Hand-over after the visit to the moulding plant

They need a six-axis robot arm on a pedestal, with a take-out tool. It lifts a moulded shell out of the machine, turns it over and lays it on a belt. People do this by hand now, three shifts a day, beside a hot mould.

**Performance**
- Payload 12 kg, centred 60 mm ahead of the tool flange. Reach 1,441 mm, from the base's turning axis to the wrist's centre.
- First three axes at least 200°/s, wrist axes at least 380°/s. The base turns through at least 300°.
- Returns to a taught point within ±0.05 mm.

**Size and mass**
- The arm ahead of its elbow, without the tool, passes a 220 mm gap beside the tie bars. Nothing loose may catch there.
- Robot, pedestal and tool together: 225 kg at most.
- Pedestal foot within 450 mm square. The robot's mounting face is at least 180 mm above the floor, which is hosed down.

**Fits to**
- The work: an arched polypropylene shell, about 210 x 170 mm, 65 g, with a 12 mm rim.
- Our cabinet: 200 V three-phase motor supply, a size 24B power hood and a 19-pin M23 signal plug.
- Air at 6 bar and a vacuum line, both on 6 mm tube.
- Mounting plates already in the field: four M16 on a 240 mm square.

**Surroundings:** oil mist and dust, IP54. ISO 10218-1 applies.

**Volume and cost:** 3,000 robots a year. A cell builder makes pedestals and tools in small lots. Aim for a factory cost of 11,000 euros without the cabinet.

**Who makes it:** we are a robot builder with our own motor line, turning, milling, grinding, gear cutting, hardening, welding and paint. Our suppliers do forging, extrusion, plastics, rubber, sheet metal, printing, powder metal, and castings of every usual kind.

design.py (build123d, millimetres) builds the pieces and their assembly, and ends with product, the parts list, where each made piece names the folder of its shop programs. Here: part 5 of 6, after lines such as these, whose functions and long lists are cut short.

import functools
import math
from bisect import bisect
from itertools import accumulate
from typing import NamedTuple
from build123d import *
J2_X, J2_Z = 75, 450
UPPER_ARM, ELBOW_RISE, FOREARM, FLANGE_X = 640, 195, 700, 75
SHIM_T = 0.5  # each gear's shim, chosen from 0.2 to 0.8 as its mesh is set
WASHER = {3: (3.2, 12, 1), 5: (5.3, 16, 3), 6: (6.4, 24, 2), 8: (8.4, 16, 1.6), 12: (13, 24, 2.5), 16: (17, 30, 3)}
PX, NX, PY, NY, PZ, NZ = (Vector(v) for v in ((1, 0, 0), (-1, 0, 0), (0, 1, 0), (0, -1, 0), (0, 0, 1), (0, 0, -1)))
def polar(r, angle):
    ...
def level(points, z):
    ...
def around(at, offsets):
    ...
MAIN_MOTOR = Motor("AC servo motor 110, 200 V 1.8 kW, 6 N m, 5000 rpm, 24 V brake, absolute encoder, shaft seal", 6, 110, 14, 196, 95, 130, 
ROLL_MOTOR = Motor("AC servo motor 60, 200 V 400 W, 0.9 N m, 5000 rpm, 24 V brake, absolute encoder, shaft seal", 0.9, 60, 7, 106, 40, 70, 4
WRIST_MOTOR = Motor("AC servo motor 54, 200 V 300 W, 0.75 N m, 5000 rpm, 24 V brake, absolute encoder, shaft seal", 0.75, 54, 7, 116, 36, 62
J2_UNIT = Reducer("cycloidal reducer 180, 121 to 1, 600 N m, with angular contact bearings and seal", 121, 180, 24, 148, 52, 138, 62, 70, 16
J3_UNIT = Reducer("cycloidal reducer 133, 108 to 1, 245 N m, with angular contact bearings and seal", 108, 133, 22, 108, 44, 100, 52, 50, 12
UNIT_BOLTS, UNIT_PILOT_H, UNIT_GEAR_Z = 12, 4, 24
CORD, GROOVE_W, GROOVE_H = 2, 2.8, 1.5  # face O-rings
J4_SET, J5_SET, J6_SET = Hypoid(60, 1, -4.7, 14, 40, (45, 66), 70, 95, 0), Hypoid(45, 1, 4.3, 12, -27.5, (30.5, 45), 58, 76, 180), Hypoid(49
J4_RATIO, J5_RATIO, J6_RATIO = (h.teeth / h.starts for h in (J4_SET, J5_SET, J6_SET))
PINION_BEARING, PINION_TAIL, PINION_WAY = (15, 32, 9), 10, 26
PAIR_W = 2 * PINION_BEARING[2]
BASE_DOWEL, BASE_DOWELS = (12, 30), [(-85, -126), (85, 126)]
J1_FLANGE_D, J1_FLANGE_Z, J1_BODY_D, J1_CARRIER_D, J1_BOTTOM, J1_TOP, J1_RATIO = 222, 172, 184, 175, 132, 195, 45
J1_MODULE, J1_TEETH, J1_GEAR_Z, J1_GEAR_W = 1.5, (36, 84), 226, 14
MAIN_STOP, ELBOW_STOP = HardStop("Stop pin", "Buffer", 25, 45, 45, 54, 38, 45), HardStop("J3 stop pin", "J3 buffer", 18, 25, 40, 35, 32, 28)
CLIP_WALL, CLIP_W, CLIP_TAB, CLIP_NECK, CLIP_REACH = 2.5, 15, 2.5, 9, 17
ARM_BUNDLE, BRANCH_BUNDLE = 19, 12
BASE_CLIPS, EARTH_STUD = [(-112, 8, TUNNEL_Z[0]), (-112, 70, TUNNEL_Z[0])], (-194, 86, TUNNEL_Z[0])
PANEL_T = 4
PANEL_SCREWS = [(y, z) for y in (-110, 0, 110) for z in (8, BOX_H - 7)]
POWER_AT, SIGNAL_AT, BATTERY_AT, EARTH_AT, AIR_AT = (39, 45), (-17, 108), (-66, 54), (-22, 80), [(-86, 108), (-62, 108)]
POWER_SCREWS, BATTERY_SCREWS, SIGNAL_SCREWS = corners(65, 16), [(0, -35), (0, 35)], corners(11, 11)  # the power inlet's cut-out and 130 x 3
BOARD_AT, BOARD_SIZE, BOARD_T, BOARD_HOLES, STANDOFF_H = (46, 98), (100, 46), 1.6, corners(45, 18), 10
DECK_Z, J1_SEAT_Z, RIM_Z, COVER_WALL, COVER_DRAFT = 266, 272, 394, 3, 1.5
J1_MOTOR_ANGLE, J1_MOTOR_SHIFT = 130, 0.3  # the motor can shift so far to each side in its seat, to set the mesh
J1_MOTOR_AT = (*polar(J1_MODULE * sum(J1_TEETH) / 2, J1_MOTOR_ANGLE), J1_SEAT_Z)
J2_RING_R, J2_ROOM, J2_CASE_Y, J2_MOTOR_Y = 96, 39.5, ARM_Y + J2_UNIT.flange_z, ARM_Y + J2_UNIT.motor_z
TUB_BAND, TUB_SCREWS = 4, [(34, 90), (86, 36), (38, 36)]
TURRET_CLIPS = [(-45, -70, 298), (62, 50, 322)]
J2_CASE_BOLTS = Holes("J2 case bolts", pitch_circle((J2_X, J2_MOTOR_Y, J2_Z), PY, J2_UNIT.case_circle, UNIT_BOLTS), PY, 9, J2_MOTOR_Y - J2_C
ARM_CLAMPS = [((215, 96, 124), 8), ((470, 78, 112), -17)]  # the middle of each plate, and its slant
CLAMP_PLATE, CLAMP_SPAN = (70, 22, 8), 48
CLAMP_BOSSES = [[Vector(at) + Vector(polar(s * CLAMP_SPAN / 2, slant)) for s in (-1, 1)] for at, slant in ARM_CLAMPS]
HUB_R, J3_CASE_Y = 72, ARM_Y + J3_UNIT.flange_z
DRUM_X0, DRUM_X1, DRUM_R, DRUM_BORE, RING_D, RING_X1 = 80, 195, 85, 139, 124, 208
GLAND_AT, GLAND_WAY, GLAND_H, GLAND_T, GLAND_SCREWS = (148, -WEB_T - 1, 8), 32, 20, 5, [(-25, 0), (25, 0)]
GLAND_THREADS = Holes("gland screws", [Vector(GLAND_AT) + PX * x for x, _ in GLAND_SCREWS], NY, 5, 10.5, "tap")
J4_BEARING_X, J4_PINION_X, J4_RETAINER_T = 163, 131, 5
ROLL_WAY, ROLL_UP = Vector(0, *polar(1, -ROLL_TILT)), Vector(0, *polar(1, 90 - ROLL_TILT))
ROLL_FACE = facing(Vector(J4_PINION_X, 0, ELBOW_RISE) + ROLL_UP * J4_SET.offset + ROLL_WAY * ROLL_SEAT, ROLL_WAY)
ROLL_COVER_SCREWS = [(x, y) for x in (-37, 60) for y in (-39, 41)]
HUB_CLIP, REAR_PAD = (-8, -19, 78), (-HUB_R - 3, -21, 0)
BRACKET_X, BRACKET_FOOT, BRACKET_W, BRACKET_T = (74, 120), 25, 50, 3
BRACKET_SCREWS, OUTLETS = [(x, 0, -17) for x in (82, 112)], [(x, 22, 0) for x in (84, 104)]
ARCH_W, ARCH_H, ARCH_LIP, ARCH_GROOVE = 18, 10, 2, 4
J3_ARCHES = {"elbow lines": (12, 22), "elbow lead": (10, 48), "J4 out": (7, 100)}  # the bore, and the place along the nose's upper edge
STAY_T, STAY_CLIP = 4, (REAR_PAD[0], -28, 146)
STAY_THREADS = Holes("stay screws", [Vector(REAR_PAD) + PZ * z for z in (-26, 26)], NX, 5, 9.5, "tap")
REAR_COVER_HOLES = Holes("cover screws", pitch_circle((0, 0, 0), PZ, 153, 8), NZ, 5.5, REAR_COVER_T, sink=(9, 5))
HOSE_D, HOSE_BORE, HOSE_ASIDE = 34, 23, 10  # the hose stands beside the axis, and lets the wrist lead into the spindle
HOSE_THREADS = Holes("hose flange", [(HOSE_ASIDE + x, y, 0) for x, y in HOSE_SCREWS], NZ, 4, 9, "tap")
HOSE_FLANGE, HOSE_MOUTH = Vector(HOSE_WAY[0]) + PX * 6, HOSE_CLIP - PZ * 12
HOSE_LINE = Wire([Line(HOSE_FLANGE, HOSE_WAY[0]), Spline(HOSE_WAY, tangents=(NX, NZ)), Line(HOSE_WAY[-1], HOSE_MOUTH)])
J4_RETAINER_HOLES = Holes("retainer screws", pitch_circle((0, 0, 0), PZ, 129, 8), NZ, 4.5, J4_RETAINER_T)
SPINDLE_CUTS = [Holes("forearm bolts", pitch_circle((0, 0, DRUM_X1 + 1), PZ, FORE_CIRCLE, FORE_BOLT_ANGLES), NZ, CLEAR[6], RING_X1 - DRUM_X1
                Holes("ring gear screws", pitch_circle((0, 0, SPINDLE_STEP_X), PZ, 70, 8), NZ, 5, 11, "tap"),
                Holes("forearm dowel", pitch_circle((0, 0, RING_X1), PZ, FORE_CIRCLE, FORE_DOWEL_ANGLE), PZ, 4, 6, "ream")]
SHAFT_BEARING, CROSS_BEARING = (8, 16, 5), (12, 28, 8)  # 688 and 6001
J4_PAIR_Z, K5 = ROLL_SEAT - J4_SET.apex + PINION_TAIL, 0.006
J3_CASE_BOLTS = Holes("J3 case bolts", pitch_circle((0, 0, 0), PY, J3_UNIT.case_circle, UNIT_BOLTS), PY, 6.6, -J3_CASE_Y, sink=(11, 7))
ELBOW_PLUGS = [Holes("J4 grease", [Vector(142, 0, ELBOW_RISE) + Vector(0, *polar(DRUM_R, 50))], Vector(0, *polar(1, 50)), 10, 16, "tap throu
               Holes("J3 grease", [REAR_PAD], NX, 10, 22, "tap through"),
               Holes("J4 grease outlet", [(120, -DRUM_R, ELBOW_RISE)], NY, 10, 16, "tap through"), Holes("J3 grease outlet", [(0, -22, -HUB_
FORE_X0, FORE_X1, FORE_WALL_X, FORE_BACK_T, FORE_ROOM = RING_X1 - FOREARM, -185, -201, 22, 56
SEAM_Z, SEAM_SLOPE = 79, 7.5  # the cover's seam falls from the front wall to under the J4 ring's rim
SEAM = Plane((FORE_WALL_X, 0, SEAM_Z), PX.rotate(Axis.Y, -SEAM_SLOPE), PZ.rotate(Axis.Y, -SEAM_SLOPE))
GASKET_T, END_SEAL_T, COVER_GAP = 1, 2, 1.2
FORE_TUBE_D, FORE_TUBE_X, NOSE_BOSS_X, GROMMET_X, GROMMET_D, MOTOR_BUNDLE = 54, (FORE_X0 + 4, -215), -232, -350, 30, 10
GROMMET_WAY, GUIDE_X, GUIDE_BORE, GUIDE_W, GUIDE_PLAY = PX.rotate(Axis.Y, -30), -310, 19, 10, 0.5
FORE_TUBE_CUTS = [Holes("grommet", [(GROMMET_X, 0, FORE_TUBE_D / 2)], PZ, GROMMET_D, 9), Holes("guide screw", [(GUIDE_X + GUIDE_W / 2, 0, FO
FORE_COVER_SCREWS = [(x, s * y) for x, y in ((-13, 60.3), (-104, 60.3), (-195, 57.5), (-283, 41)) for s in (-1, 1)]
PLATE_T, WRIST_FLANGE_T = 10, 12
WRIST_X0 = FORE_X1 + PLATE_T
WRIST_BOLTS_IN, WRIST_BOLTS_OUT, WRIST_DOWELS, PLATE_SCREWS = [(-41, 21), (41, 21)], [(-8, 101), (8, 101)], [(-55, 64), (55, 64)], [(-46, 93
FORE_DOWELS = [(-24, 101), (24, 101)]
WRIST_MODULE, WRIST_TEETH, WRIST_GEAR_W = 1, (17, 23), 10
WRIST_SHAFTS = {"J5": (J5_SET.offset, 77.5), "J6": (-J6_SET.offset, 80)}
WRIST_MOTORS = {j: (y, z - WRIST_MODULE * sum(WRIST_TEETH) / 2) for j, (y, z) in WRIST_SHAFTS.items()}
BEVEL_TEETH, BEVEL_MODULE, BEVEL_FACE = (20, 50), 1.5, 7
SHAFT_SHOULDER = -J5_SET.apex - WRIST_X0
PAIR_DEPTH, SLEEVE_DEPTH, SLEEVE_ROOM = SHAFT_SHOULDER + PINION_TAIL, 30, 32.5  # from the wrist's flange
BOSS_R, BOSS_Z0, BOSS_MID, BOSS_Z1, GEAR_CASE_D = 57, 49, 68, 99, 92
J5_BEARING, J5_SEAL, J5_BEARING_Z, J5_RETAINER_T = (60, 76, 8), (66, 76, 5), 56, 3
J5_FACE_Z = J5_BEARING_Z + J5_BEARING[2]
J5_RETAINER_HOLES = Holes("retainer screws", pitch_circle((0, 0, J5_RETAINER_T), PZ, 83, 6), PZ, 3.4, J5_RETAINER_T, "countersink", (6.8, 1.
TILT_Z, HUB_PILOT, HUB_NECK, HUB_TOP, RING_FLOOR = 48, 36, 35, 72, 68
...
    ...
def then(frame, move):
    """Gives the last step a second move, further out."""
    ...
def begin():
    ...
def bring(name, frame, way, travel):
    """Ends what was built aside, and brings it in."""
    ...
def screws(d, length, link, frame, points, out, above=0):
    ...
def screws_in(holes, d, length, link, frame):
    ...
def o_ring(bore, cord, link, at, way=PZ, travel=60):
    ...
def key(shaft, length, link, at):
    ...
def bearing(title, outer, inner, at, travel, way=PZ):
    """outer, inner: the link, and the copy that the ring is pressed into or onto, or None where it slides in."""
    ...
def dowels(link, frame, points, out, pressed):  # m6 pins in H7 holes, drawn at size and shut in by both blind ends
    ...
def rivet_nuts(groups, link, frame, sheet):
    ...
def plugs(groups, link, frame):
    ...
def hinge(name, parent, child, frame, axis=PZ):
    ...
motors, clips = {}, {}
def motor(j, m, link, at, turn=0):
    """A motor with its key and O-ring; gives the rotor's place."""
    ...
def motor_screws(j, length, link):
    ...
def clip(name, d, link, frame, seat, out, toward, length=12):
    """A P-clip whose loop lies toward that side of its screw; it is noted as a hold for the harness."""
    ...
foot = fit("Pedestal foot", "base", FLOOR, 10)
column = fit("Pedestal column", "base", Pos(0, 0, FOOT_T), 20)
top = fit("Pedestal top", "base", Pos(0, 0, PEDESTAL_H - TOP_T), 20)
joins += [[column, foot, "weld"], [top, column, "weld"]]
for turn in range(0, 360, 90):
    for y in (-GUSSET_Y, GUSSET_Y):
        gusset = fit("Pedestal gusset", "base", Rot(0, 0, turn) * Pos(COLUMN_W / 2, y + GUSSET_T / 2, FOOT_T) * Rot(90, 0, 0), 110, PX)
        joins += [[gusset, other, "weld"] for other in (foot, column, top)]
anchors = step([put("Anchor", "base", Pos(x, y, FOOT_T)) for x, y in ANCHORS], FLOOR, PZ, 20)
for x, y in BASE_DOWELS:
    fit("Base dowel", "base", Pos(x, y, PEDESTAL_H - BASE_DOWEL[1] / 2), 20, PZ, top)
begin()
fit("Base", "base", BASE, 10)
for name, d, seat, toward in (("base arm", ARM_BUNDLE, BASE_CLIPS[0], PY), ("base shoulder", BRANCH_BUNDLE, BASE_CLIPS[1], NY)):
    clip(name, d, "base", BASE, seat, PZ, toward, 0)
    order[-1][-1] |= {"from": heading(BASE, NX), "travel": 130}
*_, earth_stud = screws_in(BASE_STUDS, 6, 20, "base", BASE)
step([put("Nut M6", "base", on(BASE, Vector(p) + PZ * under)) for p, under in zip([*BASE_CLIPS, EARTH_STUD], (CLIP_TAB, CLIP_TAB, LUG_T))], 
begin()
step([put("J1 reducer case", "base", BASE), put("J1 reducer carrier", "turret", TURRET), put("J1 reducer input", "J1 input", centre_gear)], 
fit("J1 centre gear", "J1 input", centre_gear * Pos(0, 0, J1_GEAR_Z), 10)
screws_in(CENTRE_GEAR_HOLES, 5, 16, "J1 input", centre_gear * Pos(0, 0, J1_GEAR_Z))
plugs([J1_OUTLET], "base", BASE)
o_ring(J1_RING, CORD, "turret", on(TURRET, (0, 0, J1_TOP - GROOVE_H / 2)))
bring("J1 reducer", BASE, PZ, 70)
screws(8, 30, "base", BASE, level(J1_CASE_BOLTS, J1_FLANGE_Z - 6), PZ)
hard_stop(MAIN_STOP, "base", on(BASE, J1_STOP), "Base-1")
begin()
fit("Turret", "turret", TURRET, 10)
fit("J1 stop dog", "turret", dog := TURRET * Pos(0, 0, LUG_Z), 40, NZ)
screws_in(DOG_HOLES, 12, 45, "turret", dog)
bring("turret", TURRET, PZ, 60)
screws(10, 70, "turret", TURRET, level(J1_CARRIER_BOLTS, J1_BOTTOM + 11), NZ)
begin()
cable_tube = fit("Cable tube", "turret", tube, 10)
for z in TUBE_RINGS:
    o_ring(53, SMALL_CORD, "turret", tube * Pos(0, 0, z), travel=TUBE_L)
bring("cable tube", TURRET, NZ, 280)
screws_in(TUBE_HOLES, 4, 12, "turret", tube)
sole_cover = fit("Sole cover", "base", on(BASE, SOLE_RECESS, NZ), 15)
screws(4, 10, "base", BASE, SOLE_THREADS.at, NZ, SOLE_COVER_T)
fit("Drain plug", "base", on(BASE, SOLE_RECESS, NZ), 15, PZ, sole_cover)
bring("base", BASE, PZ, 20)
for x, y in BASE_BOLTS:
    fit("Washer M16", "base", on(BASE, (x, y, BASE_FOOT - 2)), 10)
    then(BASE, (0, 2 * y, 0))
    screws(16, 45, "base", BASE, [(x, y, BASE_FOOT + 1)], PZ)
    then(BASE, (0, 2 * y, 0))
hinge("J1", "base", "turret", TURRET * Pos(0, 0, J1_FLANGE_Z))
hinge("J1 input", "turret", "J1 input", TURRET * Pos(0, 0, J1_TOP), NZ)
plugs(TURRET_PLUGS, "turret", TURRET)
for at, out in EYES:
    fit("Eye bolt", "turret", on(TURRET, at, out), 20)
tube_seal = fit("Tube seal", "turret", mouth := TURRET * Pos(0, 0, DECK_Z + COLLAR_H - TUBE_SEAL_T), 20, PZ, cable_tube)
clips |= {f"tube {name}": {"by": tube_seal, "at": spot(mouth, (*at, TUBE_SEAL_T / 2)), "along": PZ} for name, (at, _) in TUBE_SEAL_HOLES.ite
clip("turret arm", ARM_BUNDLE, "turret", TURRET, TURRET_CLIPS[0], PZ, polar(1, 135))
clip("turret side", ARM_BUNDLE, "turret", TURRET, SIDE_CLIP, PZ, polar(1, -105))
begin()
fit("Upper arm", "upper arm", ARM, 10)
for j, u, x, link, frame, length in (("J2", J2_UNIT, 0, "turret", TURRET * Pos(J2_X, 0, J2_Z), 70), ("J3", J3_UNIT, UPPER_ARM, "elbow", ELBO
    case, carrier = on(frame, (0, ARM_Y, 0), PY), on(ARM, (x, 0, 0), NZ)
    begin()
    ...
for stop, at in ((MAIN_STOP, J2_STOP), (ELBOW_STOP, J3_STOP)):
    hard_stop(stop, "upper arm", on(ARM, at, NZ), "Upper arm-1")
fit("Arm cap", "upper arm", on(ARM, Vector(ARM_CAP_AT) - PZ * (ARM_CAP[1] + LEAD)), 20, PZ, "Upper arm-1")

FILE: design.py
for name, (at, slant), bosses in zip(("arm low", "arm high"), ARM_CLAMPS, CLAMP_BOSSES):
    fit("Clamp plate", "upper arm", on(ARM, at, PZ, slant), 10)
    screws(6, 16, "upper arm", ARM, bosses, PZ, CLAMP_PLATE[2])
    clip(name, ARM_BUNDLE, "upper arm", on(ARM, at, PZ, slant), (0, 0, CLAMP_PLATE[2]), PZ, PY, 10)
bring("upper arm", TURRET, NY, 70)
screws_in(J2_CASE_BOLTS, 8, 65, "turret", TURRET)
then(TURRET, (0, 0, 200))
hinge("J2", "turret", "upper arm", SHOULDER * Pos(0, J2_CASE_Y, 0), PY)
begin()
rivet_nuts(TAB_HOLES, "turret", TURRET, fit("Motor tray", "turret", TURRET, 10))
bring("motor tray", TURRET, PZ, 300)
screws(5, 12, "turret", TURRET, level(TUB_SCREWS, DECK_Z + COVER_WALL), PZ)
then(TURRET, (0, 0, 300))
clip("turret shoulder", BRANCH_BUNDLE, "turret", TURRET, TURRET_CLIPS[1], PZ, polar(1, -64))


def main_drive(j, u, link, at, draw, length, aside):
    """A motor with the reducer's input gear drawn onto its shaft, plugged into the reducer."""
    begin()
    rotor = motor(j, u.motor, link, at)
    fit(f"{j} reducer input", f"{j} rotor", rotor, 45)
    screws(u.motor.draw, draw, f"{j} rotor", rotor, [(0, 0, u.motor_z - UNIT_GEAR_Z)], PZ)
    bring(f"{j} motor", at, NZ, u.motor_z - UNIT_GEAR_Z + 12)
    then(FLOOR, aside)
    motor_screws(j, length, link)


main_drive("J2", J2_UNIT, "turret", on(TURRET, (J2_X, J2_MOTOR_Y, J2_Z), NY), 30, 25, (0, 0, 250))
begin()
rotor = motor("J1", MAIN_MOTOR, "turret", on(TURRET, J1_MOTOR_AT, NZ, 90 - J1_MOTOR_ANGLE), 90)
fit("J1 pinion", "J1 rotor", rotor, 45)
fit("Washer M6", "J1 rotor", rotor * Pos(0, 0, MAIN_MOTOR.reach + 0.5), 15)
screws(6, 16, "J1 rotor", rotor, [(0, 0, MAIN_MOTOR.reach + 0.5 + WASHER[6][2])], PZ)
bring("J1 motor", TURRET, PZ, 330)
motor_screws("J1", 25, "turret")


def hypoid_pinion(j, h, link, turning, tail, travel):
    """A pinion is locked up in its bearings on the bench and wound into its ring, onto its shim; gives the place of the bearings' back."""
    back = tail * Pos(0, 0, PINION_TAIL)
    fit("Shim", link, back * Pos(0, 0, PAIR_W), travel, NZ)
    begin()
    pinion = fit(f"{j} hypoid pinion", turning, tail, 10)
    for z in (PINION_BEARING[2], 0):
        bearing("Pinion bearing", (link, None), (turning, pinion), back * Pos(0, 0, z), 35, NZ)
    fit("Lock nut", turning, back, 15, NZ)
    bring(f"{j} pinion", tail, NZ, travel)
    order[-1][-1] |= {"lead": h.lead, "at": tail.position}
    return back


# Elbow with J4.
begin()
elbow = fit("Elbow housing", "elbow", ELBOW, 10)
drum, spindle = ELBOW * J4_AXIS.location, FORE * Pos(-FOREARM, 0, 0) * ALONG_X
bearing("J4 bearing", ("elbow", elbow), ("forearm", "J4 spindle-1"), drum * Pos(0, 0, J4_BEARING_X), 110, NZ)
fit("J4 retainer", "elbow", retainer := drum * Pos(0, 0, J4_BEARING_X - J4_RETAINER_T), 100, NZ)
screws_in(J4_RETAINER_HOLES, 4, 12, "elbow", retainer)
fit("J4 seal", "elbow", on(drum, (0, 0, DRUM_X1), NZ), 20, NZ, elbow)
begin()
dowels("forearm", spindle, SPINDLE_CUTS[2].at, PZ, fit("J4 spindle", "forearm", spindle, 10))
forearm = fit("Forearm", "forearm", FORE, 20, PX)
screws_in(SPINDLE_CUTS[0], 6, 20, "forearm", spindle)
bring("forearm", spindle, PZ, 140)
fit("J4 ring shim", "forearm", spindle * Pos(0, 0, J4_BEARING_X - SHIM_T), 110, NZ)
fit("J4 ring gear", "forearm", spindle, 110, NZ)
screws(5, 16, "forearm", spindle, level(SPINDLE_CUTS[1].at, J4_RING_SEAT), NZ)
fit("Circlip", "forearm", spindle * Pos(0, 0, CIRCLIP_X), 30, NZ)
begin()
cover = fit("J4 rear cover", "elbow", tail := drum * Pos(0, 0, TAIL_X), 10)
bearing("Tail bearing", ("elbow", cover), ("forearm", "J4 spindle-1"), tail * Pos(0, 0, 11), 15)
fit("Tail seal", "elbow", tail, 15, NZ, cover)
o_ring(136, SMALL_CORD, "elbow", tail * Pos(0, 0, REAR_RING_Z))
bring("rear cover", drum, NZ, 30)
screws_in(REAR_COVER_HOLES, 5, 16, "elbow", tail)
fit("Guide hose", "elbow", ELBOW, 10, NX)
screws(4, 12, "elbow", tail, HOSE_THREADS.at, NZ, TAIL_X - HOSE_FLANGE.X)
fit("Hose stay", "elbow", on(ELBOW, (REAR_PAD[0] - STAY_T, 0, 0), PX), 15, NZ)
screws(5, 12, "elbow", ELBOW, STAY_THREADS.at, NX, STAY_T)
clip("hose", HOSE_D, "elbow", ELBOW, STAY_CLIP, PX, NY, 0)
order[-1][-1] |= {"from": heading(ELBOW, NZ), "travel": 25}
screws(6, 16, "elbow", ELBOW, [STAY_CLIP], NX, STAY_T)
fit("Nut M6", "elbow", on(ELBOW, Vector(STAY_CLIP) + PX * CLIP_TAB, PX), 12)
fit("Outlet bracket", "elbow", ELBOW, 20, PY)
screws(5, 12, "elbow", ELBOW, BRACKET_SCREWS, PY, BRACKET_T)
outlets = [on(ELBOW, at) for at in OUTLETS]
air_outlets = step([put("Air inlet", "elbow", at) for at in outlets], ELBOW, PZ, 25)
step([put("Air inlet nut", "elbow", on(at, (0, 0, -BRACKET_T), NZ)) for at in outlets], ELBOW, NZ, 20)
roll = on(ELBOW, ROLL_FACE.origin, -ROLL_WAY)
fit("Ring nut", "elbow", hypoid_pinion("J4", J4_SET, "elbow", "J4 rotor", roll * Pos(0, 0, J4_PAIR_Z - PINION_TAIL), 90), 25, NZ)
begin()
motor("J4", ROLL_MOTOR, "elbow", roll)
bring("J4 motor", roll, NZ, 30)  # its keyed shaft slides into the pinion and takes no thrust
motor_screws("J4", 16, "elbow")

plugs(ELBOW_PLUGS, "elbow", ELBOW)
clips["gland"] = {"by": fit("Cable gland", "elbow", gland := on(ELBOW, GLAND_AT, NY), 10), "at": spot(gland, PZ * GLAND_H / 2), "along": heading(gland, PZ)}
screws(5, 14, "elbow", ELBOW, GLAND_THREADS.at, NY, GLAND_T)
clip("hub", BRANCH_BUNDLE, "elbow", ELBOW, HUB_CLIP, PZ, polar(1, -60))
bring("elbow", ELBOW, PY, 60)
screws_in(J3_CASE_BOLTS, 6, 60, "elbow", ELBOW)
hinge("J3", "upper arm", "elbow", ELBOW * Pos(0, J3_CASE_Y, 0), PY)
main_drive("J3", J3_UNIT, "elbow", on(ELBOW, (0, 0, 0), NY), 30, 20, (0, -250, 0))

j3_cover, j4_cover = ELBOW * J3_AXIS.location, ELBOW * ROLL_FACE.location
for name, d, at in [*((name, d, j3_cover * plane.location) for (name, (d, _)), plane in zip(J3_ARCHES.items(), J3_ARCH_PLANES)), ("J4 in", J3_ARCHES["J4 out"][0], j4_cover * J4_ARCH_PLANE.location)]:
    clips[name] = {"by": fit(f"Rim grommet {d}", "elbow", at, 15, PY), "at": spot(at, PY * ARCH_H), "along": heading(at, PZ)}

# The passage through the forearm.
joins.append([fit("Forearm tube", "forearm", FORE, 320, PX), forearm, "glue"])  # retaining compound holds and seals both ends
fit("Line guide", "forearm", on(FORE, (GUIDE_X, 0, GUIDE_PLAY / 2), PX), 240)
screws_in(FORE_TUBE_CUTS[1], 4, 12, "forearm", FORE)
clips["forearm"] = {"by": fit("Grommet", "forearm", FORE * Pos(GROMMET_X, 0, 0), 70), "at": spot(FORE, GROMMET_WAY * -5 + (GROMMET_X, 0, FORE_TUBE_D / 2 - 1)), "along": heading(FORE, GROMMET_WAY)}
hinge("J4", "elbow", "forearm", spindle * Pos(0, 0, J4_BEARING_X))

# Wrist, on the bench.
begin()
wrist = fit("Wrist housing", "forearm", FORE, 10)
bearing("J5 bearing", ("forearm", wrist), ("wrist", "J5 hub-1"), FORE * Pos(0, 0, J5_BEARING_Z), 50)
fit("J5 retainer", "forearm", retainer := FORE * Pos(0, 0, J5_FACE_Z), 45)
step([put("Countersunk screw", "forearm", on(retainer, p - PZ * 0.2)) for p in J5_RETAINER_HOLES.at], FORE, PZ, 45)
fit("J5 seal", "forearm", FORE * Pos(0, 0, BOSS_Z0), 10, NZ, wrist)
begin()
hub = fit("J5 hub", "wrist", TILT, 10)
fit("Cross spacer", "cross shaft", TILT, 30)
for z, way in ((TILT_Z - 2, NZ), (HUB_LAND[1], PZ)):
    bearing("Cross bearing", ("wrist", hub), ("cross shaft", "J6 cross shaft-1"), TILT * Pos(0, 0, z), 10, way)
begin()
cross_shaft = fit("J6 cross shaft", "cross shaft", TILT, 10)
key(12, CROSS_KEY_L, "cross shaft", TILT * Pos(0, 0, CROSS_KEYS[0]))
fit("J6 bevel pinion", "cross shaft", TILT, 65, PZ, cross_shaft)
fit("Cross shim", "cross shaft", TILT * Pos(0, 0, BEVEL_SEAT_Z), 50)
bring("cross shaft", TILT, NZ, 50)
fit("Cross shim", "cross shaft", TILT * Pos(0, 0, HUB_TOP), 25)
key(12, CROSS_KEY_L, "cross shaft", TILT * Pos(0, 0, CROSS_KEYS[1]))
bring("J5 hub", TILT, NZ, 50)
fit("J5 ring shim", "wrist", TILT * Pos(0, 0, J5_FACE_Z), 45)
fit("J5 ring gear", "wrist", TILT, 45)
begin()
tilting = fit("Tilting body", "wrist", TILT, 10)
dowels("wrist", TILT, level(HUB_DOWELS, TILT_Z), PZ, tilting)
fit("Wrist liner", "wrist", TILT * ALONG_X, 65, PZ, tilting)
plugs(TILT_PLUGS, "wrist", TILT)
begin()
flange = fit("Tool flange", "flange", nose := FLANGE * ALONG_X, 10)
bearing("J6 bearing", ("wrist", tilting), ("flange", flange), nose * Pos(0, 0, J6_BEARING_X), 40, NZ)
fit("Bevel shim", "flange", nose * Pos(0, 0, J6_BEARING_X - SHIM_T), 30, NZ)
fit("J6 spacer", "flange", nose, 30, NZ)
wheel = fit("J6 bevel wheel", "flange", nose, 10, NZ)
screws_in(FLANGE_CUTS[0], 4, 40, "flange", nose)
fit("Nose seal", "flange", on(nose, (0, 0, NOSE_SEAL_X), NZ), 20, PZ, wheel)
bring("J6 spindle", nose, PZ, 65)
cap = fit("J6 cap", "wrist", TILT * ALONG_X, 25)
screws_in(J6_CAP_HOLES, 3, 12, "wrist", TILT * ALONG_X)
fit("J6 seal", "wrist", on(TILT, (J6_CAP_X1, 0, 0), NX), 20, NZ, cap)
bring("tilting body", TILT, NZ, 25)
screws(5, 30, "wrist", TILT, level(HUB_BOLTS, RING_FLOOR), PZ)
for (j, at), h in zip(WRIST_SHAFTS.items(), (J5_SET, J6_SET)):
    line = on(FORE, (WRIST_X0, *at), PX, 90)
    hypoid_pinion(j, h, "forearm", f"{j} shaft", line * Pos(0, 0, SHAFT_SHOULDER), 170)
    fit("Pinion sleeve", "forearm", line, 120, NZ)
    fit("Ring nut", "forearm", line * Pos(0, 0, SLEEVE_DEPTH), 40, NZ)
    begin()
    shaft = fit("Wrist drive shaft", f"{j} shaft", line, 10)
    key(8, 10, f"{j} shaft", line * Pos(0, 0, SHAFT_KEY_Z))
    bearing("Shaft bearing", ("forearm", None), (f"{j} shaft", shaft), line * Pos(0, 0, -SHAFT_BEARING[2]), 10, NZ)  # it floats in the motor plate
    bring(f"{j} drive shaft", FORE, NX, 170)
    hinge(f"{j} shaft", "forearm", f"{j} shaft", line)
fit("J6 ring gear", "cross shaft", TILT, 30, PZ, cross_shaft)
fit("Washer M5", "cross shaft", TILT * Pos(0, 0, CROSS_Z1 + 0.5), 15)
screws(5, 14, "cross shaft", TILT, [(0, 0, CROSS_Z1 + 0.5 + WASHER[5][2])], PZ)
dowels("forearm", FORE, across(WRIST_DOWELS, WRIST_X0), NX, wrist)
motor_plate = fit("Motor plate", "forearm", FORE, 15, NX)
dowels("forearm", FORE, across(FORE_DOWELS, FORE_X1), NX, motor_plate)
screws_in(PLATE_CUTS[4], 4, 12, "forearm", FORE)
for j, at in WRIST_MOTORS.items():
    begin()
    rotor = motor(j, WRIST_MOTOR, "forearm", on(FORE, (FORE_X1, *at), PX, 90))
    fit("Wrist pinion", f"{j} rotor", rotor, 25)
    fit("Washer M3", f"{j} rotor", rotor * Pos(0, 0, WRIST_PINION_Z[1]), 5)
    screws(3, 8, f"{j} rotor", rotor, [(0, 0, WRIST_PINION_Z[1] + WASHER[3][2])], PZ)
    bring(f"{j} motor", FORE, NX, 35)
    motor_screws(j, 16, "forearm")
fit("Wrist gasket", "forearm", FORE * Pos(0, 0, BOSS_Z1), 15)
fit("Wrist cover", "forearm", lid := FORE * Pos(0, 0, LID_Z), 15)
screws_in(LID_CUTS[0], 3, 10, "forearm", lid)
plugs(LID_CUTS[1:], "forearm", lid)
plugs(WRIST_PLUGS, "forearm", FORE)
bring("wrist", FORE, PX, 125)
screws(6, 35, "forearm", FORE, across(WRIST_BOLTS_IN, WRIST_X0 + WRIST_FLANGE_T), PX)
screws(6, 40, "forearm", FORE, across(WRIST_BOLTS_OUT, FORE_WALL_X), NX)
hinge("J5", "forearm", "wrist", TILT * Pos(0, 0, J5_BEARING_Z))
hinge("cross shaft", "wrist", "cross shaft", TILT * Pos(0, 0, J5_BEARING_Z))
hinge("J6", "wrist", "flange", nose * Pos(0, 0, J6_BEARING_X))


# Tool.
def elbow_fitting(at):
    """Gives its name, and the place of its mouth."""
    return fit("Elbow fitting", "flange", at, 8), on(at, ELBOW_MOUTH, PX)


def air_cylinder(title, c, at, pad, way, holes, length):
    """A cylinder with its screws and pad; gives the places of its ports."""
    link = pad.lower()
    step([put(f"{title} body", "flange", at), put(f"{title} rod", link, at)], at, way, 20)
    screws_in(holes, c.screw, length, "flange", TOOL)
    fit(pad, link, rod_end := at * Pos(0, 0, c.length + ROD_OUT), 70)
    screws_in(pad_bore(c), c.thread, c.pad_screw, link, rod_end)
    joints.append({"name": link, "type": "slide", "on": "flange", "moves": link, "at": at.position, "axis": heading(at, PZ), "range": [0, JAW_TRAVEL]})  # it meets the work with 2 mm of stroke in hand
    return [on(at, p, PX, 90) for p in cylinder_ports(c).at]


def nest_screws(points):
    step([put("Nest washer", "flange", on(nest, p, NZ)) for p in level(points, 0)], nest, NZ, 10)
    screws(6, 20, "flange", nest, level(points, 0), NZ, NEST_WASHER[2])


dowels("flange", nose, FLANGE_CUTS[2].at, PZ, flange)
adapter = fit("Tool adapter", "flange", tool_axis := TOOL * ALONG_X, 15)
screws_in(ADAPTER_CUTS[0], 4, 14, "flange", tool_axis)
grip = tool_axis * Pos(0, 0, ADAPTER_T + SPIGOT_L - BUSH_T - 1)
clips["adapter"] = {"by": fit("Adapter bush", "flange", grip, 20, PZ, adapter), "at": spot(grip, PZ * BUSH_T / 2), "along": heading(grip, PZ)}
begin()
stem = fit("Tool stem", "flange", TOOL, 10)
rivet_nuts(STEM_CUTS[1:2], "flange", TOOL, stem)
joins.append([fit("Stem block", "flange", TOOL, 30, PX), stem, "glue"])  # retaining compound takes the play, and the cross bolt backs it up
screws_in(BLOCK_CUTS[2], 6, 90, "flange", TOOL)
fit("Nut M6", "flange", on(TOOL, BLOCK_CUTS[3].at[0], NZ), 15)
fit("Cylinder bracket", "flange", TOOL, 10, NY)
screws(6, 20, "flange", TOOL, LEFT_CUTS[4].at, NY, LEFT_WALL)
then(TOOL, (0, 0, -70))
fit("Rail bracket", "flange", TOOL, 10, PY)
screws_in(RIGHT_CUTS[0], 6, 75, "flange", TOOL)
fit("Tool rail", "flange", TOOL, 10, NZ)
screws_in(RAIL_CUTS[0], 6, 30, "flange", TOOL)
fit("Valve block", "flange", valves := TOOL * Pos(*VALVE_AT), 10)
screws(5, 35, "flange", TOOL, level(VALVE_SCREWS, VALVE_AT[2]), PZ, VALVE_SIZE[2])
clip("stem", TOOL_BUNDLE, "flange", TOOL, (*STEM_CLIP, VALVE_AT[2]), PZ, PY, 0)
screws(5, 12, "flange", TOOL, [(*STEM_CLIP, VALVE_AT[2])], PZ, CLIP_TAB)
clip("block", TOOL_BUNDLE, "flange", TOOL, BLOCK_CLIP, PZ, PY)
clip("bracket", TOOL_BUNDLE, "flange", TOOL, LEFT_CLIP, LEFT_SLANT.z_dir, -LEFT_SLANT.y_dir)
end_ports = air_cylinder("End cylinder", END_CYLINDER, on(TOOL, Vector(END_CYLINDER_AT) - PX * END_CYLINDER.length, PX, 180), "End pad", NZ, LEFT_CUTS[1], 30)
end_fittings = [elbow_fitting(port * Rot(0, 0, turn)) for port, turn in zip(end_ports, (-90, -80))]
side_ports = air_cylinder("Side cylinder", SIDE_CYLINDER, on(TOOL, SIDE_CYLINDER_AT, NY, 180), "Side pad", PZ, RAIL_CUTS[1], 40)
side_fittings = [(fit("Fitting", "flange", port, 8), port * Pos(0, 0, FITTING_H)) for port in side_ports]
fit("Nest block", "flange", TOOL, 10, PX)
screws_in(FOOT_CUTS[0], 6, 60, "flange", TOOL)
begin()
fit("Nest plate", "flange", nest := TOOL * Pos(0, 0, NEST_Z), 10)
step([put("Anvil", "flange", on(nest, (x, y, NEST_T), PZ, turn)) for (x, y), turn in zip(ANVILS, (0, 90))], nest, PZ, 10)
rest = fit("Work rest", "flange", on(nest, (*REST, NEST_T)), 10)
nest_screws([*ANVILS, REST])
cups = step([put("Suction cup", "flange", on(nest, p)) for p in NEST_THREADS.at], nest, PZ, 8)
cup_fittings = [elbow_fitting(on(nest, (x, y, 0), NZ, turn)) for (x, y), turn in zip(CUPS, (160, 150))]
bring("nest", TOOL, NZ, 70)
nest_screws(NEST_SCREWS)
bring("tool", TOOL, PX, 25)
for holes in STEM_HOLES:
    screws_in(holes, 5, 12, "flange", TOOL)
buy("Anvil", f"hexagon standoff M6 x {ANVIL_H}, female at both ends", "aluminium", "aluminium", 3.1, thread(6, 0, ANVIL_H, False))
buy("Work rest", f"rubber buffer 14 x {REST_H}, M6 female", "rubber NBR", "black rubber", 9, thread(6, 0, 12, False))

# Connector plate.
fit("Plate gasket", "base", PANEL * Pos(0, 0, PANEL_T), 10, NZ)
begin()
fit("Connector plate", "base", PANEL, 10)
power, signal, battery = (PANEL * Plane((*at, 0), x_dir=PX, z_dir=NZ).location for at in (POWER_AT, SIGNAL_AT, BATTERY_AT))
power_plug, signal_plug = power * Pos(0, 0, POWER_H), signal * Pos(0, 0, SIGNAL_H)
step([put("Power inlet", "base", power), *(put("Power module", "base", power * Pos(x, 0, 0)) for x in MODULE_X), put("Power plug", "base", power_plug)], power, PZ, 15)  # the hood is plugged in and latched on site
screws(4, 8, "base", power, level(POWER_SCREWS, 4), PZ)
earth_screw, = screws(4, 5, "base", PANEL, [(*EARTH_AT, PANEL_T + LUG_T)], PZ)
fit("Signal socket", "base", signal, 15)
screws(3, 6, "base", signal, level(SIGNAL_SCREWS, 3), PZ)
fit("Battery box", "base", battery, 60)
step([put("Cell", "base", on(battery, (x, y, 3 if x * y > 0 else 3 - CELL_L), NZ if x * y > 0 else PZ)) for x, y in CELLS], battery, PZ, 60)
fit("Battery lid", "base", battery * Pos(0, 0, 3), 10)
screws(4, 10, "base", battery, level(BATTERY_SCREWS, 6), PZ)
air_inlets = step([put("Air inlet", "base", on(PANEL, (*at, 0), NZ)) for at in AIR_AT], PANEL, NZ, 20)
step([put("Air inlet nut", "base", on(PANEL, (*at, PANEL_T))) for at in AIR_AT], PANEL, PZ, 20)
step([put("Standoff", "base", on(PANEL, (*at, PANEL_T))) for at in around(BOARD_AT, BOARD_HOLES)], PANEL, PZ, 10)
fit("Encoder board", "base", board := on(PANEL, (*BOARD_AT, PANEL_T + STANDOFF_H)), 10)
screws(3, 6, "base", board, level(BOARD_HOLES, BOARD_T), PZ)
bring("connector plate", BASE, NX, 60)
screws(5, 14, "base", PANEL, level(PANEL_SCREWS, 0), NZ)
fit("Signal plug", "base", signal_plug, 15)

# Covers, once the harness is in.
fit("Turret hood", "turret", TURRET, 170)
for holes in HOOD_HOLES:
    screws_in(holes, 5, 14, "turret", TURRET)
for name, at, points, travel in (("J3 motor cover", j3_cover, J3_COVER_HOLES.at, 160), ("J4 motor cover", j4_cover, ROLL_COVER_SCREWS, 115)):
    fit(name, "elbow", at, travel)
    screws(4, 12, "elbow", at, level(points, COVER_WALL), PZ)
ALONG_WALL = PZ.rotate(Axis.Y, SEAM_SLOPE)
fit("Forearm gasket", "forearm", FORE * SEAM.location, 60, ALONG_WALL)
joins.append([fit("Forearm end seal", "forearm", on(FORE, (FORE_WALL_X - END_SEAL_T, 0, 0), PX), 60, PY), forearm, "glue"])
fit("Forearm cover", "forearm", seat := FORE * COVER_SEAT.location, 70, ALONG_WALL)
screws(4, 12, "forearm", seat, level(FORE_COVER_SCREWS, COVER_WALL), PZ)
moulding = fit("Moulding", "flange", TOOL, 20)
joins += [[moulding, under, "rests"] for under in (*cups, rest)]  # vacuum holds it, and the jaws when they are shut

# ---------------------------------------------------------------- wiring
# Supply rails, all from the controller's cabinet, whose stop circuit cuts the amplifiers and lets the brakes fall:
#   200 V three-phase from amplifier axes 1 to 6, by modules 1 to 5 of the power inlet (J5 and J6 share one): 9, 9, 5.5, 2.6, 2 and 2 A, three times that at peak;
#   24 V brake outputs, by the same modules: 0.9, 0.9, 0.5 and three times 0.3 A;
#   24 V, tool outputs RO1 to RO3 (0.05 A each) and inputs RI1 (work held) and RI2 (air on), by module 6 and a plug pair in the elbow to the valve block;
#   5 V 0.9 A, by the signal socket and the encoder board's 1.25 A fuse to the six encoders, whose serial pairs go back the same way;
#   6 V from the four cells in the base, by the board's 0.1 A fuse and diode, keeps the encoders' counts;
#   air at 6 bar and vacuum, by the two inlets and the unions in the elbow to the valve block.
# Each encoder cable's screen lies on its motor plug's shell, and its drain wire goes by pin 7, the board's standoffs and the connector plate to earth.
# Phases and brakes run on 600 V PTFE wire, in a closed sleeve or under a cover wherever they leave the base; all signal cables beside them are screened.
SERVICE = {"J1": (1.5, 9, 0.9), "J2": (1.5, 9, 0.9), "J3": (1, 5.5, 0.5), "J4": (0.5, 2.6, 0.3), "J5": (0.5, 2, 0.3), "J6": (0.5, 2, 0.3)}  # mm2, motor A, brake A
TOOL_WRAP = "blue conduit 18"
TOOL_CORES = [("RO1", "white"), ("+24V", "brown"), ("RO2", "green"), ("RO3", "yellow"), ("RI1", "grey"), ("RI2", "pink"), ("RO0V", "blue"), ("PE", "green")]  # the last is the screen's drain wire


def via(frame, *points):
    return [spot(frame, p) for p in points]


def socket(copy, by, frame, at, out, row=PY, **more):
    return {"on": copy, "by": by, "at": spot(frame, at), "out": heading(frame, out), "row": heading(frame, row), **more}


def module(number):
    """A module is crimped onto its harness on the bench, and clips into the inlet's frame."""
    pins, amps = (6, 16) if number < 5 else (12, 10)
    return socket("Power inlet-1", f"heavy-duty {pins}", power, (MODULE_X[number - 1], 0, MODULE_Z[0]), NZ, drawn=f"Power module-{number}", amps=amps, keyed="its number on module and frame")


def tool_cable(start, end):
    return {"kind": "7x0.14 PTFE screened torsion robot cable with drain wire", "d": 4.8, "from": start, "to": end, "cores": [[net, str(pin), str(pin), colour, 0.2 * (net != "PE")] for pin, (net, colour) in enumerate(TOOL_CORES, 1)]}


def coil(r, z):
    """Three quarters of a turn round J1 on the base's floor: it takes much of J1's travel by winding up and unwinding."""
    return via(BASE, *[(*polar(r * share, angle), z + rise) for angle, share, rise in ((120, 1, 4), (75, 1, 0), (30, 1, 0), (-15, 1, 0), (-60, 0.96, 2), (-105, 0.85, 12), (-150, 0.6, 36))])


def motor_loop(j):
    """From the grommet, round under the forearm's cover, to a wrist motor's back."""
    y = WRIST_MOTORS[j][0]
    return via(FORE, (-318, y / 5, 62), (-344, y / 2, 100), (-374, y, 82))


def sleeved(*run, cover="sleeve"):
    return {"via": list(run), "cover": cover}


def hose(d, start, end, colour="blue"):
    return {"kind": f"PU hose {d} mm {colour}", "d": d, "finish": f"{colour} plastic", "from": start, "to": end}


KEYED = "axis number on a marker sleeve"
PAIRS_AT = {"J5 power": ("Micro-Fit 2x3", 127, 18), "J6 power": ("Micro-Fit 2x3", 127, 38), "J5 encoder": ("Micro-Fit 2x4", 97, 58), "J6 encoder": ("Micro-Fit 2x4", 114, 58), "tool": ("Micro-Fit 2x5", 80, 60)}  # plug, and its place on the bracket's edge


def motor_ends(j):
    m, at, names = motors[j]
    return {f"{j} {title}": socket(names["cap" if m is WRIST_MOTOR else "case"], plug, at, mouth, out, keyed=KEYED) for title, plug, (mouth, out) in zip(("power", "encoder"), m.plugs, motor_sockets(m))}


def pair_ends(out, other, *names):
    """One side of plug pairs that are tied to the outlet bracket."""
    return {f"{name} pair": socket("Outlet bracket-1", PAIRS_AT[name][0], ELBOW, (*PAIRS_AT[name][1:], 0), out, mates=f"{other}.{name} pair", keyed=KEYED) for name in names}


def power_wires(j, start, end, taken=0):
    size, amps, brake = SERVICE[j]
    cores = [("U", size, "red", amps), ("V", size, "white", amps), ("W", size, "black", amps), ("PE", size, "green-yellow", 0), ("BK+", 0.34, "brown", brake), ("BK-", 0.34, "blue", brake)]
    return [[net if net == "PE" else net + j[1], f"{start}.{taken + pin}", f"{end}.{pin}", f"{mm2} mm2 PTFE flex 600 V {colour}", load] for pin, (net, mm2, colour, load) in enumerate(cores, 1)]


def encoder_cable(j, start, end, mm2=0.14, d=4.6):
    cores = [("+5V", "red", 0.15), ("0V", "black", 0.15), ("VBAT", "orange", 0.001), ("0V", "grey", 0.001), (f"RD{j[1]}", "blue", 0.02), (f"XRD{j[1]}", "white", 0.02), ("SCREEN", "green", 0)]
    return {"kind": f"6x{mm2} PTFE screened twisted pair torsion robot cable with drain wire", "d": d, "from": start, "to": end, "cores": [[net, str(pin), str(pin), colour, load] for pin, (net, colour, load) in enumerate(cores, 1)]}


def axis_harness(name, axes, holds, runs):
    """Power, brake and encoder lines from the connector plate to these axes' motors, or to the wrist lead."""
    ends, wires, cables = {}, [], []
    for j in axes:
        n, pair = j[1], " pair" * (j in WRIST_MOTORS)
        slot, taken = (5, 6) if j == "J6" else (int(n), 0)
        ends |= {f"module {slot}": module(slot), f"board {n}": {"board": "Encoder board-1", "ref": j, "keyed": KEYED}} | (pair_ends(NZ, "Wrist lead", f"{j} power", f"{j} encoder") if pair else motor_ends(j))
        wires += power_wires(j, f"module {slot}", f"{j} power{pair}", taken)
        cables.append(encoder_cable(j, f"board {n}", f"{j} encoder{pair}"))
    return {"name": name, "after": "@tool", "ends": ends, "holds": {hold: clips[hold] for hold in holds}, "runs": runs, "wires": wires, "cables": cables}


shoulder = axis_harness("Shoulder", ["J1", "J2"], ["base shoulder", "tube shoulder", "turret shoulder"], [
    *[[f"{end} {n}", length, "base shoulder"] for n in (1, 2) for end, length in (("module", 170), ("board", 170))],
    sleeved("base shoulder", 600, *coil(74, 24), *via(BASE, (-14, 10, 100)), *via(TURRET, (6, 12, 200)), "tube shoulder"),
    sleeved("tube shoulder", 108, *via(TURRET, (14, 18, 306), (38, 26, 328)), "turret shoulder"),
    sleeved("turret shoulder", 208, *via(TURRET, (104, 62, 345), (130, 48, 395), (144, 40, 440)), "J2 power"),
    ["turret shoulder", 220, *via(TURRET, (104, 62, 345), (130, 48, 395), (144, 50, 440)), "J2 encoder"],
    sleeved("turret shoulder", 210, *via(TURRET, (96, 72, 328), (70, 105, 312), (25, 105, 310)), "J1 power"),
    ["turret shoulder", 240, *via(TURRET, (100, 75, 330), (72, 115, 316), (25, 115, 316)), "J1 encoder"]])
arm = axis_harness("Arm", ["J3", "J4", "J5", "J6"], ["base arm", "tube arm", "turret arm", "turret side", "arm low", "arm high", "gland", "J4 out", "J4 in"], [
    *[[f"module {n}", 160, *via(power, (MODULE_X[n - 1], -40, -62)), "base arm"] for n in (3, 4, 5, 6)],
    *[[f"board {n}", 170, "base arm"] for n in (3, 4, 5, 6)],
    ["air", 210, "base arm"], ["vacuum", 195, "base arm"],
    sleeved("base arm", 540, *coil(50, 27), *via(BASE, (-12, -8, 105)), *via(TURRET, (-6, -7, 200)), "tube arm"),
    sleeved("tube arm", 98, *via(TURRET, (-22, -22, 306)), "turret arm"),
    sleeved("turret arm", 168, *via(TURRET, (-86, -88, 296), (-84, -120, 278), (-50, -132, 269)), "turret side"),
    sleeved("turret side", 592, *via(TURRET, (100, -180, 278), (170, -222, 370), (140, -228, 490), (60, -220, 580)), "arm low"),
    sleeved("arm low", 266, "arm high"),
    sleeved("arm high", 458, *via(ELBOW, (-92, -200, -45), (-48, -196, 22), (16, -188, 54), (88, -162, 46), (138, -112, 18)), "gland"),
    *[["gland", length, *via(ELBOW, (140, 6, 10), (110, 14, 26), (76, 16, 22)), end] for end, length in (("J3 power", 195), ("J3 encoder", 205))],
    sleeved("gland", 90, *via(ELBOW, (146, -6, 14)), "J4 out"),
    sleeved("J4 out", 110, *via(ELBOW, (156, 24, 72)), "J4 in"),
    ["J4 in", 75, "J4 power"], ["J4 in", 70, "J4 encoder"],
    *[["gland", length, *via(ELBOW, (146, 0, 0), ((x + 146) / 2, 0.7 * y, -32)), f"{name} pair"] for (name, (_, x, y)), length in zip(PAIRS_AT.items(), (130, 130, 150, 155, 168))],
    *[["gland", length, *via(ELBOW, (144, 0, -4), ((x + 140) / 2, 18, -36)), end] for end, (x, *_), length in zip(("air outlet", "vacuum outlet"), OUTLETS, (144, 134))]])
arm["ends"] |= {"module 6": module(6)} | pair_ends(NZ, "Tool lines", "tool")
arm["cables"].append(tool_cable("module 6", "tool pair"))

# The lead that J4 wears is a harness of its own. It loops up from under the drum, and twists along 400 mm of J4's axis.
WRIST_PAIRS = [f"{j} {line}" for j in WRIST_MOTORS for line in ("power", "encoder")]
wrist_lead = {"name": "Wrist lead", "after": "@tool", "ends": pair_ends(PZ, "Arm", *WRIST_PAIRS) | motor_ends("J5") | motor_ends("J6"), "holds": {hold: clips[hold] for hold in ("elbow lead", "forearm")},
              "runs": [*[[f"{name} pair", length, "elbow lead"] for name, length in zip(WRIST_PAIRS, (65, 75, 75, 80))],
                       sleeved("elbow lead", 510, *via(ELBOW, (92, 9, 88), (52, 2, 108), (14, -12, 140), (16, -17, 182), (64, -17, ELBOW_RISE), (200, -12, ELBOW_RISE + 10)), "forearm"),
                       *[sleeved("forearm", 235, *motor_loop(j), f"{j} power") for j in WRIST_MOTORS],
                       *[["forearm", length, *motor_loop(j), f"{j} encoder"] for j, length in zip(WRIST_MOTORS, (192, 196))]],
              "wires": [wire for j in WRIST_MOTORS for wire in power_wires(j, f"{j} power pair", f"{j} power")],
              "cables": [encoder_cable(j, f"{j} encoder pair", f"{j} encoder", 0.08, 4.3) for j in WRIST_MOTORS]}

# So are the lines that the wrist wears: they unplug under the J3 cover and draw out through the forearm tube.
lines = {"name": "Tool lines", "after": "@tool",
         "ends": pair_ends(PZ, "Arm", "tool") | {"valves": socket("Valve block-1", "M8 8", valves, VALVE_INLETS[0], PY, PZ, exit=heading(valves, NX))},
         "holds": {hold: clips[hold] for hold in ("elbow lines", "hub", "adapter", "stem")} | {"wrap": {"at": spot(TOOL, (33, 0, 1)), "along": heading(TOOL, PX.rotate(Axis.Y, -12))}},
         "runs": [*[[end, length, "elbow lines"] for end, length in (("tool pair", 85), ("air", 56), ("vacuum", 67))],
                  sleeved("elbow lines", 120, *via(ELBOW, (64, 6, 96), (30, -12, 92)), "hub", cover="grey braid"),
                  sleeved("hub", 1242, *via(ELBOW, (-38, -49, 98), *[HOSE_LINE @ (1 - k / 15) for k in range(16)]), *via(FORE, (FORE_X0, 0, 0), (GUIDE_X + 30, 0, 0), (-190, 0, 0), (-90, -30, 0)),
                          *via(TILT, (-45, 25, 0), (20, 0, 0)), "adapter", cover="grey braid"),
                  ["adapter", 14, "wrap"], sleeved("wrap", 118, *via(TOOL, (74, 6, 26)), "stem", cover=TOOL_WRAP),
                  ["stem", 66, "valves"],
                  *[["stem", length, *via(TOOL, (152, 50, 48), (x - 26, y - 6, 48), (x, y - 20, 48)), end] for end, length, x, y in (("valve air", 185, 192, 96), ("valve vacuum", 225, 208, 112))]],
         "cables": [tool_cable("tool pair", "valves")]}
for k, line in enumerate(("air", "vacuum")):
    arm["ends"] |= {line: socket(air_inlets[k], "fitting", PANEL, (*AIR_AT[k], 14), PZ), f"{line} outlet": socket(air_outlets[k], "fitting", outlets[k], (0, 0, -14), NZ)}
    arm["cables"].append(hose(6, line, f"{line} outlet", "black"))
    lines["ends"] |= {line: socket(air_outlets[k], "fitting", outlets[k], (0, 0, 14), PZ), f"valve {line}": socket("Valve block-1", "fitting", valves, VALVE_INLETS[k + 1], PY, PX)}
    lines["cables"].append(hose(6, line, f"valve {line}"))

PAIRS = [f"{line}{axis}" for axis in range(6, 0, -1) for line in ("RD", "XRD")]
panel = {"name": "Signal lead", "after": "Encoder board-1",
         "ends": {"socket": socket("Signal socket-1", "solder", signal, (0, 0, -6), NZ, pins={str(k + 1): spot(signal, (*polar(7.5, k * 360 / 14), -6)) for k in range(14)}), "board": {"board": "Encoder board-1", "ref": "J7"}},
         "runs": [{"via": ["socket", 100, *via(PANEL, (10, 98, 44)), "board"], "cover": "twisted"}],
         "wires": [[net, f"socket.{pin}", f"board.{pin}", f"AWG24 {colour}", amps] for pin, (net, colour, amps) in enumerate([("+5VIN", "red", 0.9), ("0V", "black", 0.9), *((net, "white" if net[0] == "X" else "blue", 0.02) for net in PAIRS)], 1)]}
backup = {"name": "Battery lead", "after": "Encoder board-1",
          "ends": {"box": socket("Battery box-1", "lead", battery, (29.7, -22, -30), PX, pitch=3), "board": {"board": "Encoder board-1", "ref": "J8"}},
          "runs": [["box", 70, *via(PANEL, (-8, 90, 42)), "board"]],
          "wires": [["BAT", "box.1", "board.1", "AWG24 red", 0.01], ["0V", "box.2", "board.2", "AWG24 black", 0.01]]}
earth = {"name": "Earth lead", "after": "Encoder board-1",
         "ends": {"inlet": socket("Power inlet-1", "ferrule", power, (-50, 10, -6), NZ), "screw": socket(earth_screw, "ring M4", PANEL, (*EARTH_AT, PANEL_T), NY, PZ)},
         "runs": [["inlet", 58, *via(PANEL, (-18, 44, 24)), "screw"]],
         "wires": [["PE", "inlet.1", "screw.1", "2.5 mm2 green-yellow"]]}
base_earth = {"name": "Base earth", "after": "@tool",
              "ends": {"inlet": socket("Power inlet-1", "ferrule", power, (50, -10, -6), NZ), "stud": socket(earth_stud, "ring M6", BASE, EARTH_STUD, polar(1, -35), PZ)},
              "runs": [["inlet", 105, *via(BASE, (-168, 80, 56)), "stud"]],
              "wires": [["PE", "inlet.1", "stud.1", "2.5 mm2 green-yellow"]]}

# The cups' and the end cylinder's tubes lie over the frame in one wrapped bundle; the side cylinder's loop round the rail.
TUBE_WAYS = [[315, (276, -192, 16), (296, -222, -12), (352, -200, -34), (420, -140, -36)],  # each one's length and way
             [360, (272, -196, 18), (294, -232, -10), (356, -210, -36), (444, -152, -38)],
             [190, (256, -176, 36), (210, -180, 46)],
             [155, (276, -176, 48), (246, -180, 52)],
             [355, (252, 48, 52), (282, 110, 36), (306, 146, 0), (330, 110, -32), (380, 62, -26)],
             [345, (250, 48, 42), (280, 104, 28), (300, 132, -2), (324, 100, -30), (372, 44, -24)]]
tubes = {"name": "Tool tubes", "after": "@tool", "holds": {hold: clips[hold] for hold in ("block", "bracket")}, "ends": {}, "cables": [],
         "runs": [sleeved("block", 340, *via(TOOL, (356, 36, 48), (396, -8, 40), (406, -66, 40), (390, -122, 42), (352, -158, 36)), "bracket", cover=TOOL_WRAP)]}
for k, ((name, mouth), outlet, (length, *points)) in enumerate(zip(cup_fittings + end_fittings + side_fittings, VALVE_OUTLETS, TUBE_WAYS), 1):
    valve, port = f"valve {k}", f"port {k}"
    tubes["ends"] |= {valve: socket("Valve block-1", "fitting", valves, outlet, PX), port: socket(name, "fitting", mouth, (0, 0, 0), PZ)}
    tubes["runs"] += [[valve, 94 if k <= 2 else 86, "block"], ["bracket", length, *via(TOOL, *points), port]] if k <= 4 else [[valve, length, *via(TOOL, *points), port]]
    tubes["cables"].append(hose(6, valve, port))


def floor_cable(name, kind, d, end, length, points):
    """A connection cable, as far as it lies by the robot."""
    return {"name": name, "ends": {"plug": end, "cabinet": {"by": "open", "at": points[-1], "out": (Vector(points[-2]) - points[-1]).normalized()}},
            "runs": [["plug", length, *points[:-1], "cabinet"]], "cables": [{"kind": kind, "d": d, "from": "plug", "to": "cabinet"}]}


harnesses = [
    shoulder, arm, wrist_lead, lines, panel, backup, earth, base_earth, tubes,
    floor_cable("Power cable", "ready-made motor and brake cable", 22, socket("Power inlet-1", "heavy-duty", power_plug, PZ * (HOOD_H + 22) + POWER_EXIT * 30, POWER_EXIT, PZ, drawn="Power plug-1"), 680,
                [(305, -105, 125), (232, -186, 40), (135, -292, 11), (40, -396, 11), (-12, -521, 11)]),
    floor_cable("Signal cable", "ready-made encoder cable", 16, socket("Signal socket-1", "M23 19", signal_plug, (SIGNAL_ELBOW, 0, 13), PX, drawn="Signal plug-1"), 765,
                [(236, -105, 262), (190, -168, 130), (106, -239, 30), (14, -344, 8), (-42, -455, 8), (-66, -525, 8)])]

# ---------------------------------------------------------------- gearing
J1_STAGE, WRIST_STAGE, BEVEL_STAGE = (teeth[1] / teeth[0] for teeth in (J1_TEETH, WRIST_TEETH, BEVEL_TEETH))
couples = [
    {"follows": "J1 input", "drive": "J1", "ratio": J1_RATIO, "between": ["J1 reducer input-1", "J1 reducer carrier-1"], "unit": True},
    {"follows": "J1 motor", "drive": "J1 input", "ratio": -J1_STAGE, "between": ["J1 pinion-1", "J1 centre gear-1"]},
    {"follows": "J2 motor", "drive": "J2", "ratio": -J2_UNIT.ratio, "between": ["J2 reducer input-1", "J2 reducer carrier-1"], "unit": True},
    {"follows": "J3 motor", "drive": "J3", "ratio": J3_UNIT.ratio, "between": ["J3 reducer input-1", "J3 reducer carrier-1"], "unit": True},
    {"follows": "J4 motor", "drive": "J4", "ratio": J4_RATIO, "between": ["J4 hypoid pinion-1", "J4 ring gear-1"], "unit": True},
    {"follows": "J5 shaft", "drive": "J5", "ratio": -J5_RATIO, "between": ["J5 hypoid pinion-1", "J5 ring gear-1"], "unit": True},
    {"follows": "J5 motor", "drive": "J5 shaft", "ratio": -WRIST_STAGE, "between": ["Wrist pinion-1", "Wrist drive shaft-1"]},
    {"follows": "cross shaft", "drive": "J6", "ratio": -BEVEL_STAGE, "between": ["J6 bevel pinion-1", "J6 bevel wheel-1"]},
    {"follows": "J6 shaft", "drive": "cross shaft", "ratio": J6_RATIO, "between": ["J6 hypoid pinion-1", "J6 ring gear-1"], "unit": True},  # it follows the sum of the cross shaft's turn and J5's
    {"follows": "J6 motor", "drive": "J6 shaft", "ratio": -WRIST_STAGE, "between": ["Wrist pinion-2", "Wrist drive shaft-2"]}]
CYCLOIDAL, HYPOID, TOOTHED = 0.85, 0.7, 0.98  # efficiencies
# Ratio times efficiency; the N m that the gearing bears without end and at peak; degrees a second. The motors give three times their torque at peak.
GEARING = {"J1": (J1_STAGE * TOOTHED * J1_RATIO * CYCLOIDAL, 490, 1225, 260), "J2": (J2_UNIT.ratio * CYCLOIDAL, 600, 1500, 240), "J3": (J3_UNIT.ratio * CYCLOIDAL, 245, 610, 260),
           "J4": (J4_RATIO * HYPOID, 32, 80, 430), "J5": (WRIST_STAGE * TOOTHED * J5_RATIO * HYPOID, 32, 65, 450), "J6": (WRIST_STAGE * BEVEL_STAGE * TOOTHED ** 2 * J6_RATIO * HYPOID, 16, 25, 720)}
drives = [{"joint": j, "by": [motors[j][2]["stator"], motors[j][2]["rotor"]], "rated": min(math.floor(motors[j][0].torque * gain), bears), "peak": peak, "speed": speed, "brake": True,
           **({"with": "J5"} if j == "J6" else {})} for j, (gain, bears, peak, speed) in GEARING.items()]
drives += [{"joint": f"{side.lower()} pad", "by": [f"{side} cylinder body-1", f"{side} cylinder rod-1"], "rated": push, "peak": push, "speed": 200} for side, push in (("End", 220), ("Side", 90))]

if __name__ == "__main__":
    def copies(piece, shape):
        return [at * shape for at in places[piece]]

    assembly = Compound(children=[
        *copies("Pedestal foot", make_pedestal_foot()),  # Pedestal foot
        *copies("Pedestal column", make_pedestal_column()),  # Pedestal column
        *copies("Pedestal top", make_pedestal_top()),  # Pedestal top
        *copies("Pedestal gusset", make_pedestal_gusset()),  # Pedestal gusset
        *copies("Anchor", make_anchor()),  # Anchor
        *copies("Base dowel", make_dowel(*BASE_DOWEL)),  # Base dowel
        *copies("Base", make_base()),  # Base
        *copies("Clip 19", make_clip(19)),  # Clip 19
        *copies("Rim grommet 7", make_rim_grommet(7)),  # Rim grommet 7
        *copies("Rim grommet 10", make_rim_grommet(10)),  # Rim grommet 10
        *copies("Rim grommet 12", make_rim_grommet(12)),  # Rim grommet 12
        *copies("Clip 34", make_clip(34)),  # Clip 34
        *copies("Nut M6", make_nut(6)),  # Nut M6
        *copies("J1 reducer case", make_j1_reducer_case()),  # J1 reducer case

        *copies("J1 reducer carrier", make_j1_reducer_carrier()),  # J1 reducer carrier
        *copies("J1 reducer input", make_j1_reducer_input()),  # J1 reducer input
        *copies("J1 centre gear", make_j1_centre_gear()),  # J1 centre gear
        *copies("O-ring 135", make_o_ring(135, CORD)),  # O-ring 135
        *copies("Buffer", make_buffer(MAIN_STOP)),  # Buffer
        *copies("J3 buffer", make_buffer(ELBOW_STOP)),  # J3 buffer
        *copies("J3 stop pin", make_j3_stop_pin()),  # J3 stop pin
        *copies("J1 stop dog", make_j1_stop_dog()),  # J1 stop dog
        *copies("Sole cover", make_sole_cover()),  # Sole cover
        *copies("Drain plug", make_drain_plug()),  # Drain plug
        *copies("Tube seal", make_tube_seal()),  # Tube seal
        *copies("Arm cap", make_arm_cap()),  # Arm cap
        *copies("Stop pin", make_stop_pin()),  # Stop pin
        *copies("Turret", make_turret()),  # Turret
        *copies("Cable tube", make_cable_tube()),  # Cable tube
        *copies("O-ring 53", make_o_ring(53, SMALL_CORD)),  # O-ring 53
        *copies("Washer M16", make_washer(*WASHER[16])),  # Washer M16
        *copies("Grease plug", make_grease_plug(10)),  # Grease plug
        *copies("Wrist plug", make_grease_plug(6)),  # Wrist plug
        *copies("Eye bolt", make_eye_bolt()),  # Eye bolt
        *copies("Motor tray", make_motor_tray()),  # Motor tray
        *copies("Clip 24", make_clip(24)),  # Clip 24
        *copies("Upper arm", make_upper_arm()),  # Upper arm
        *copies("J2 reducer case", make_reducer_case(J2_UNIT)),  # J2 reducer case
        *copies("J2 reducer carrier", make_reducer_carrier(J2_UNIT)),  # J2 reducer carrier
        *copies("O-ring 90", make_o_ring(90, CORD)),  # O-ring 90
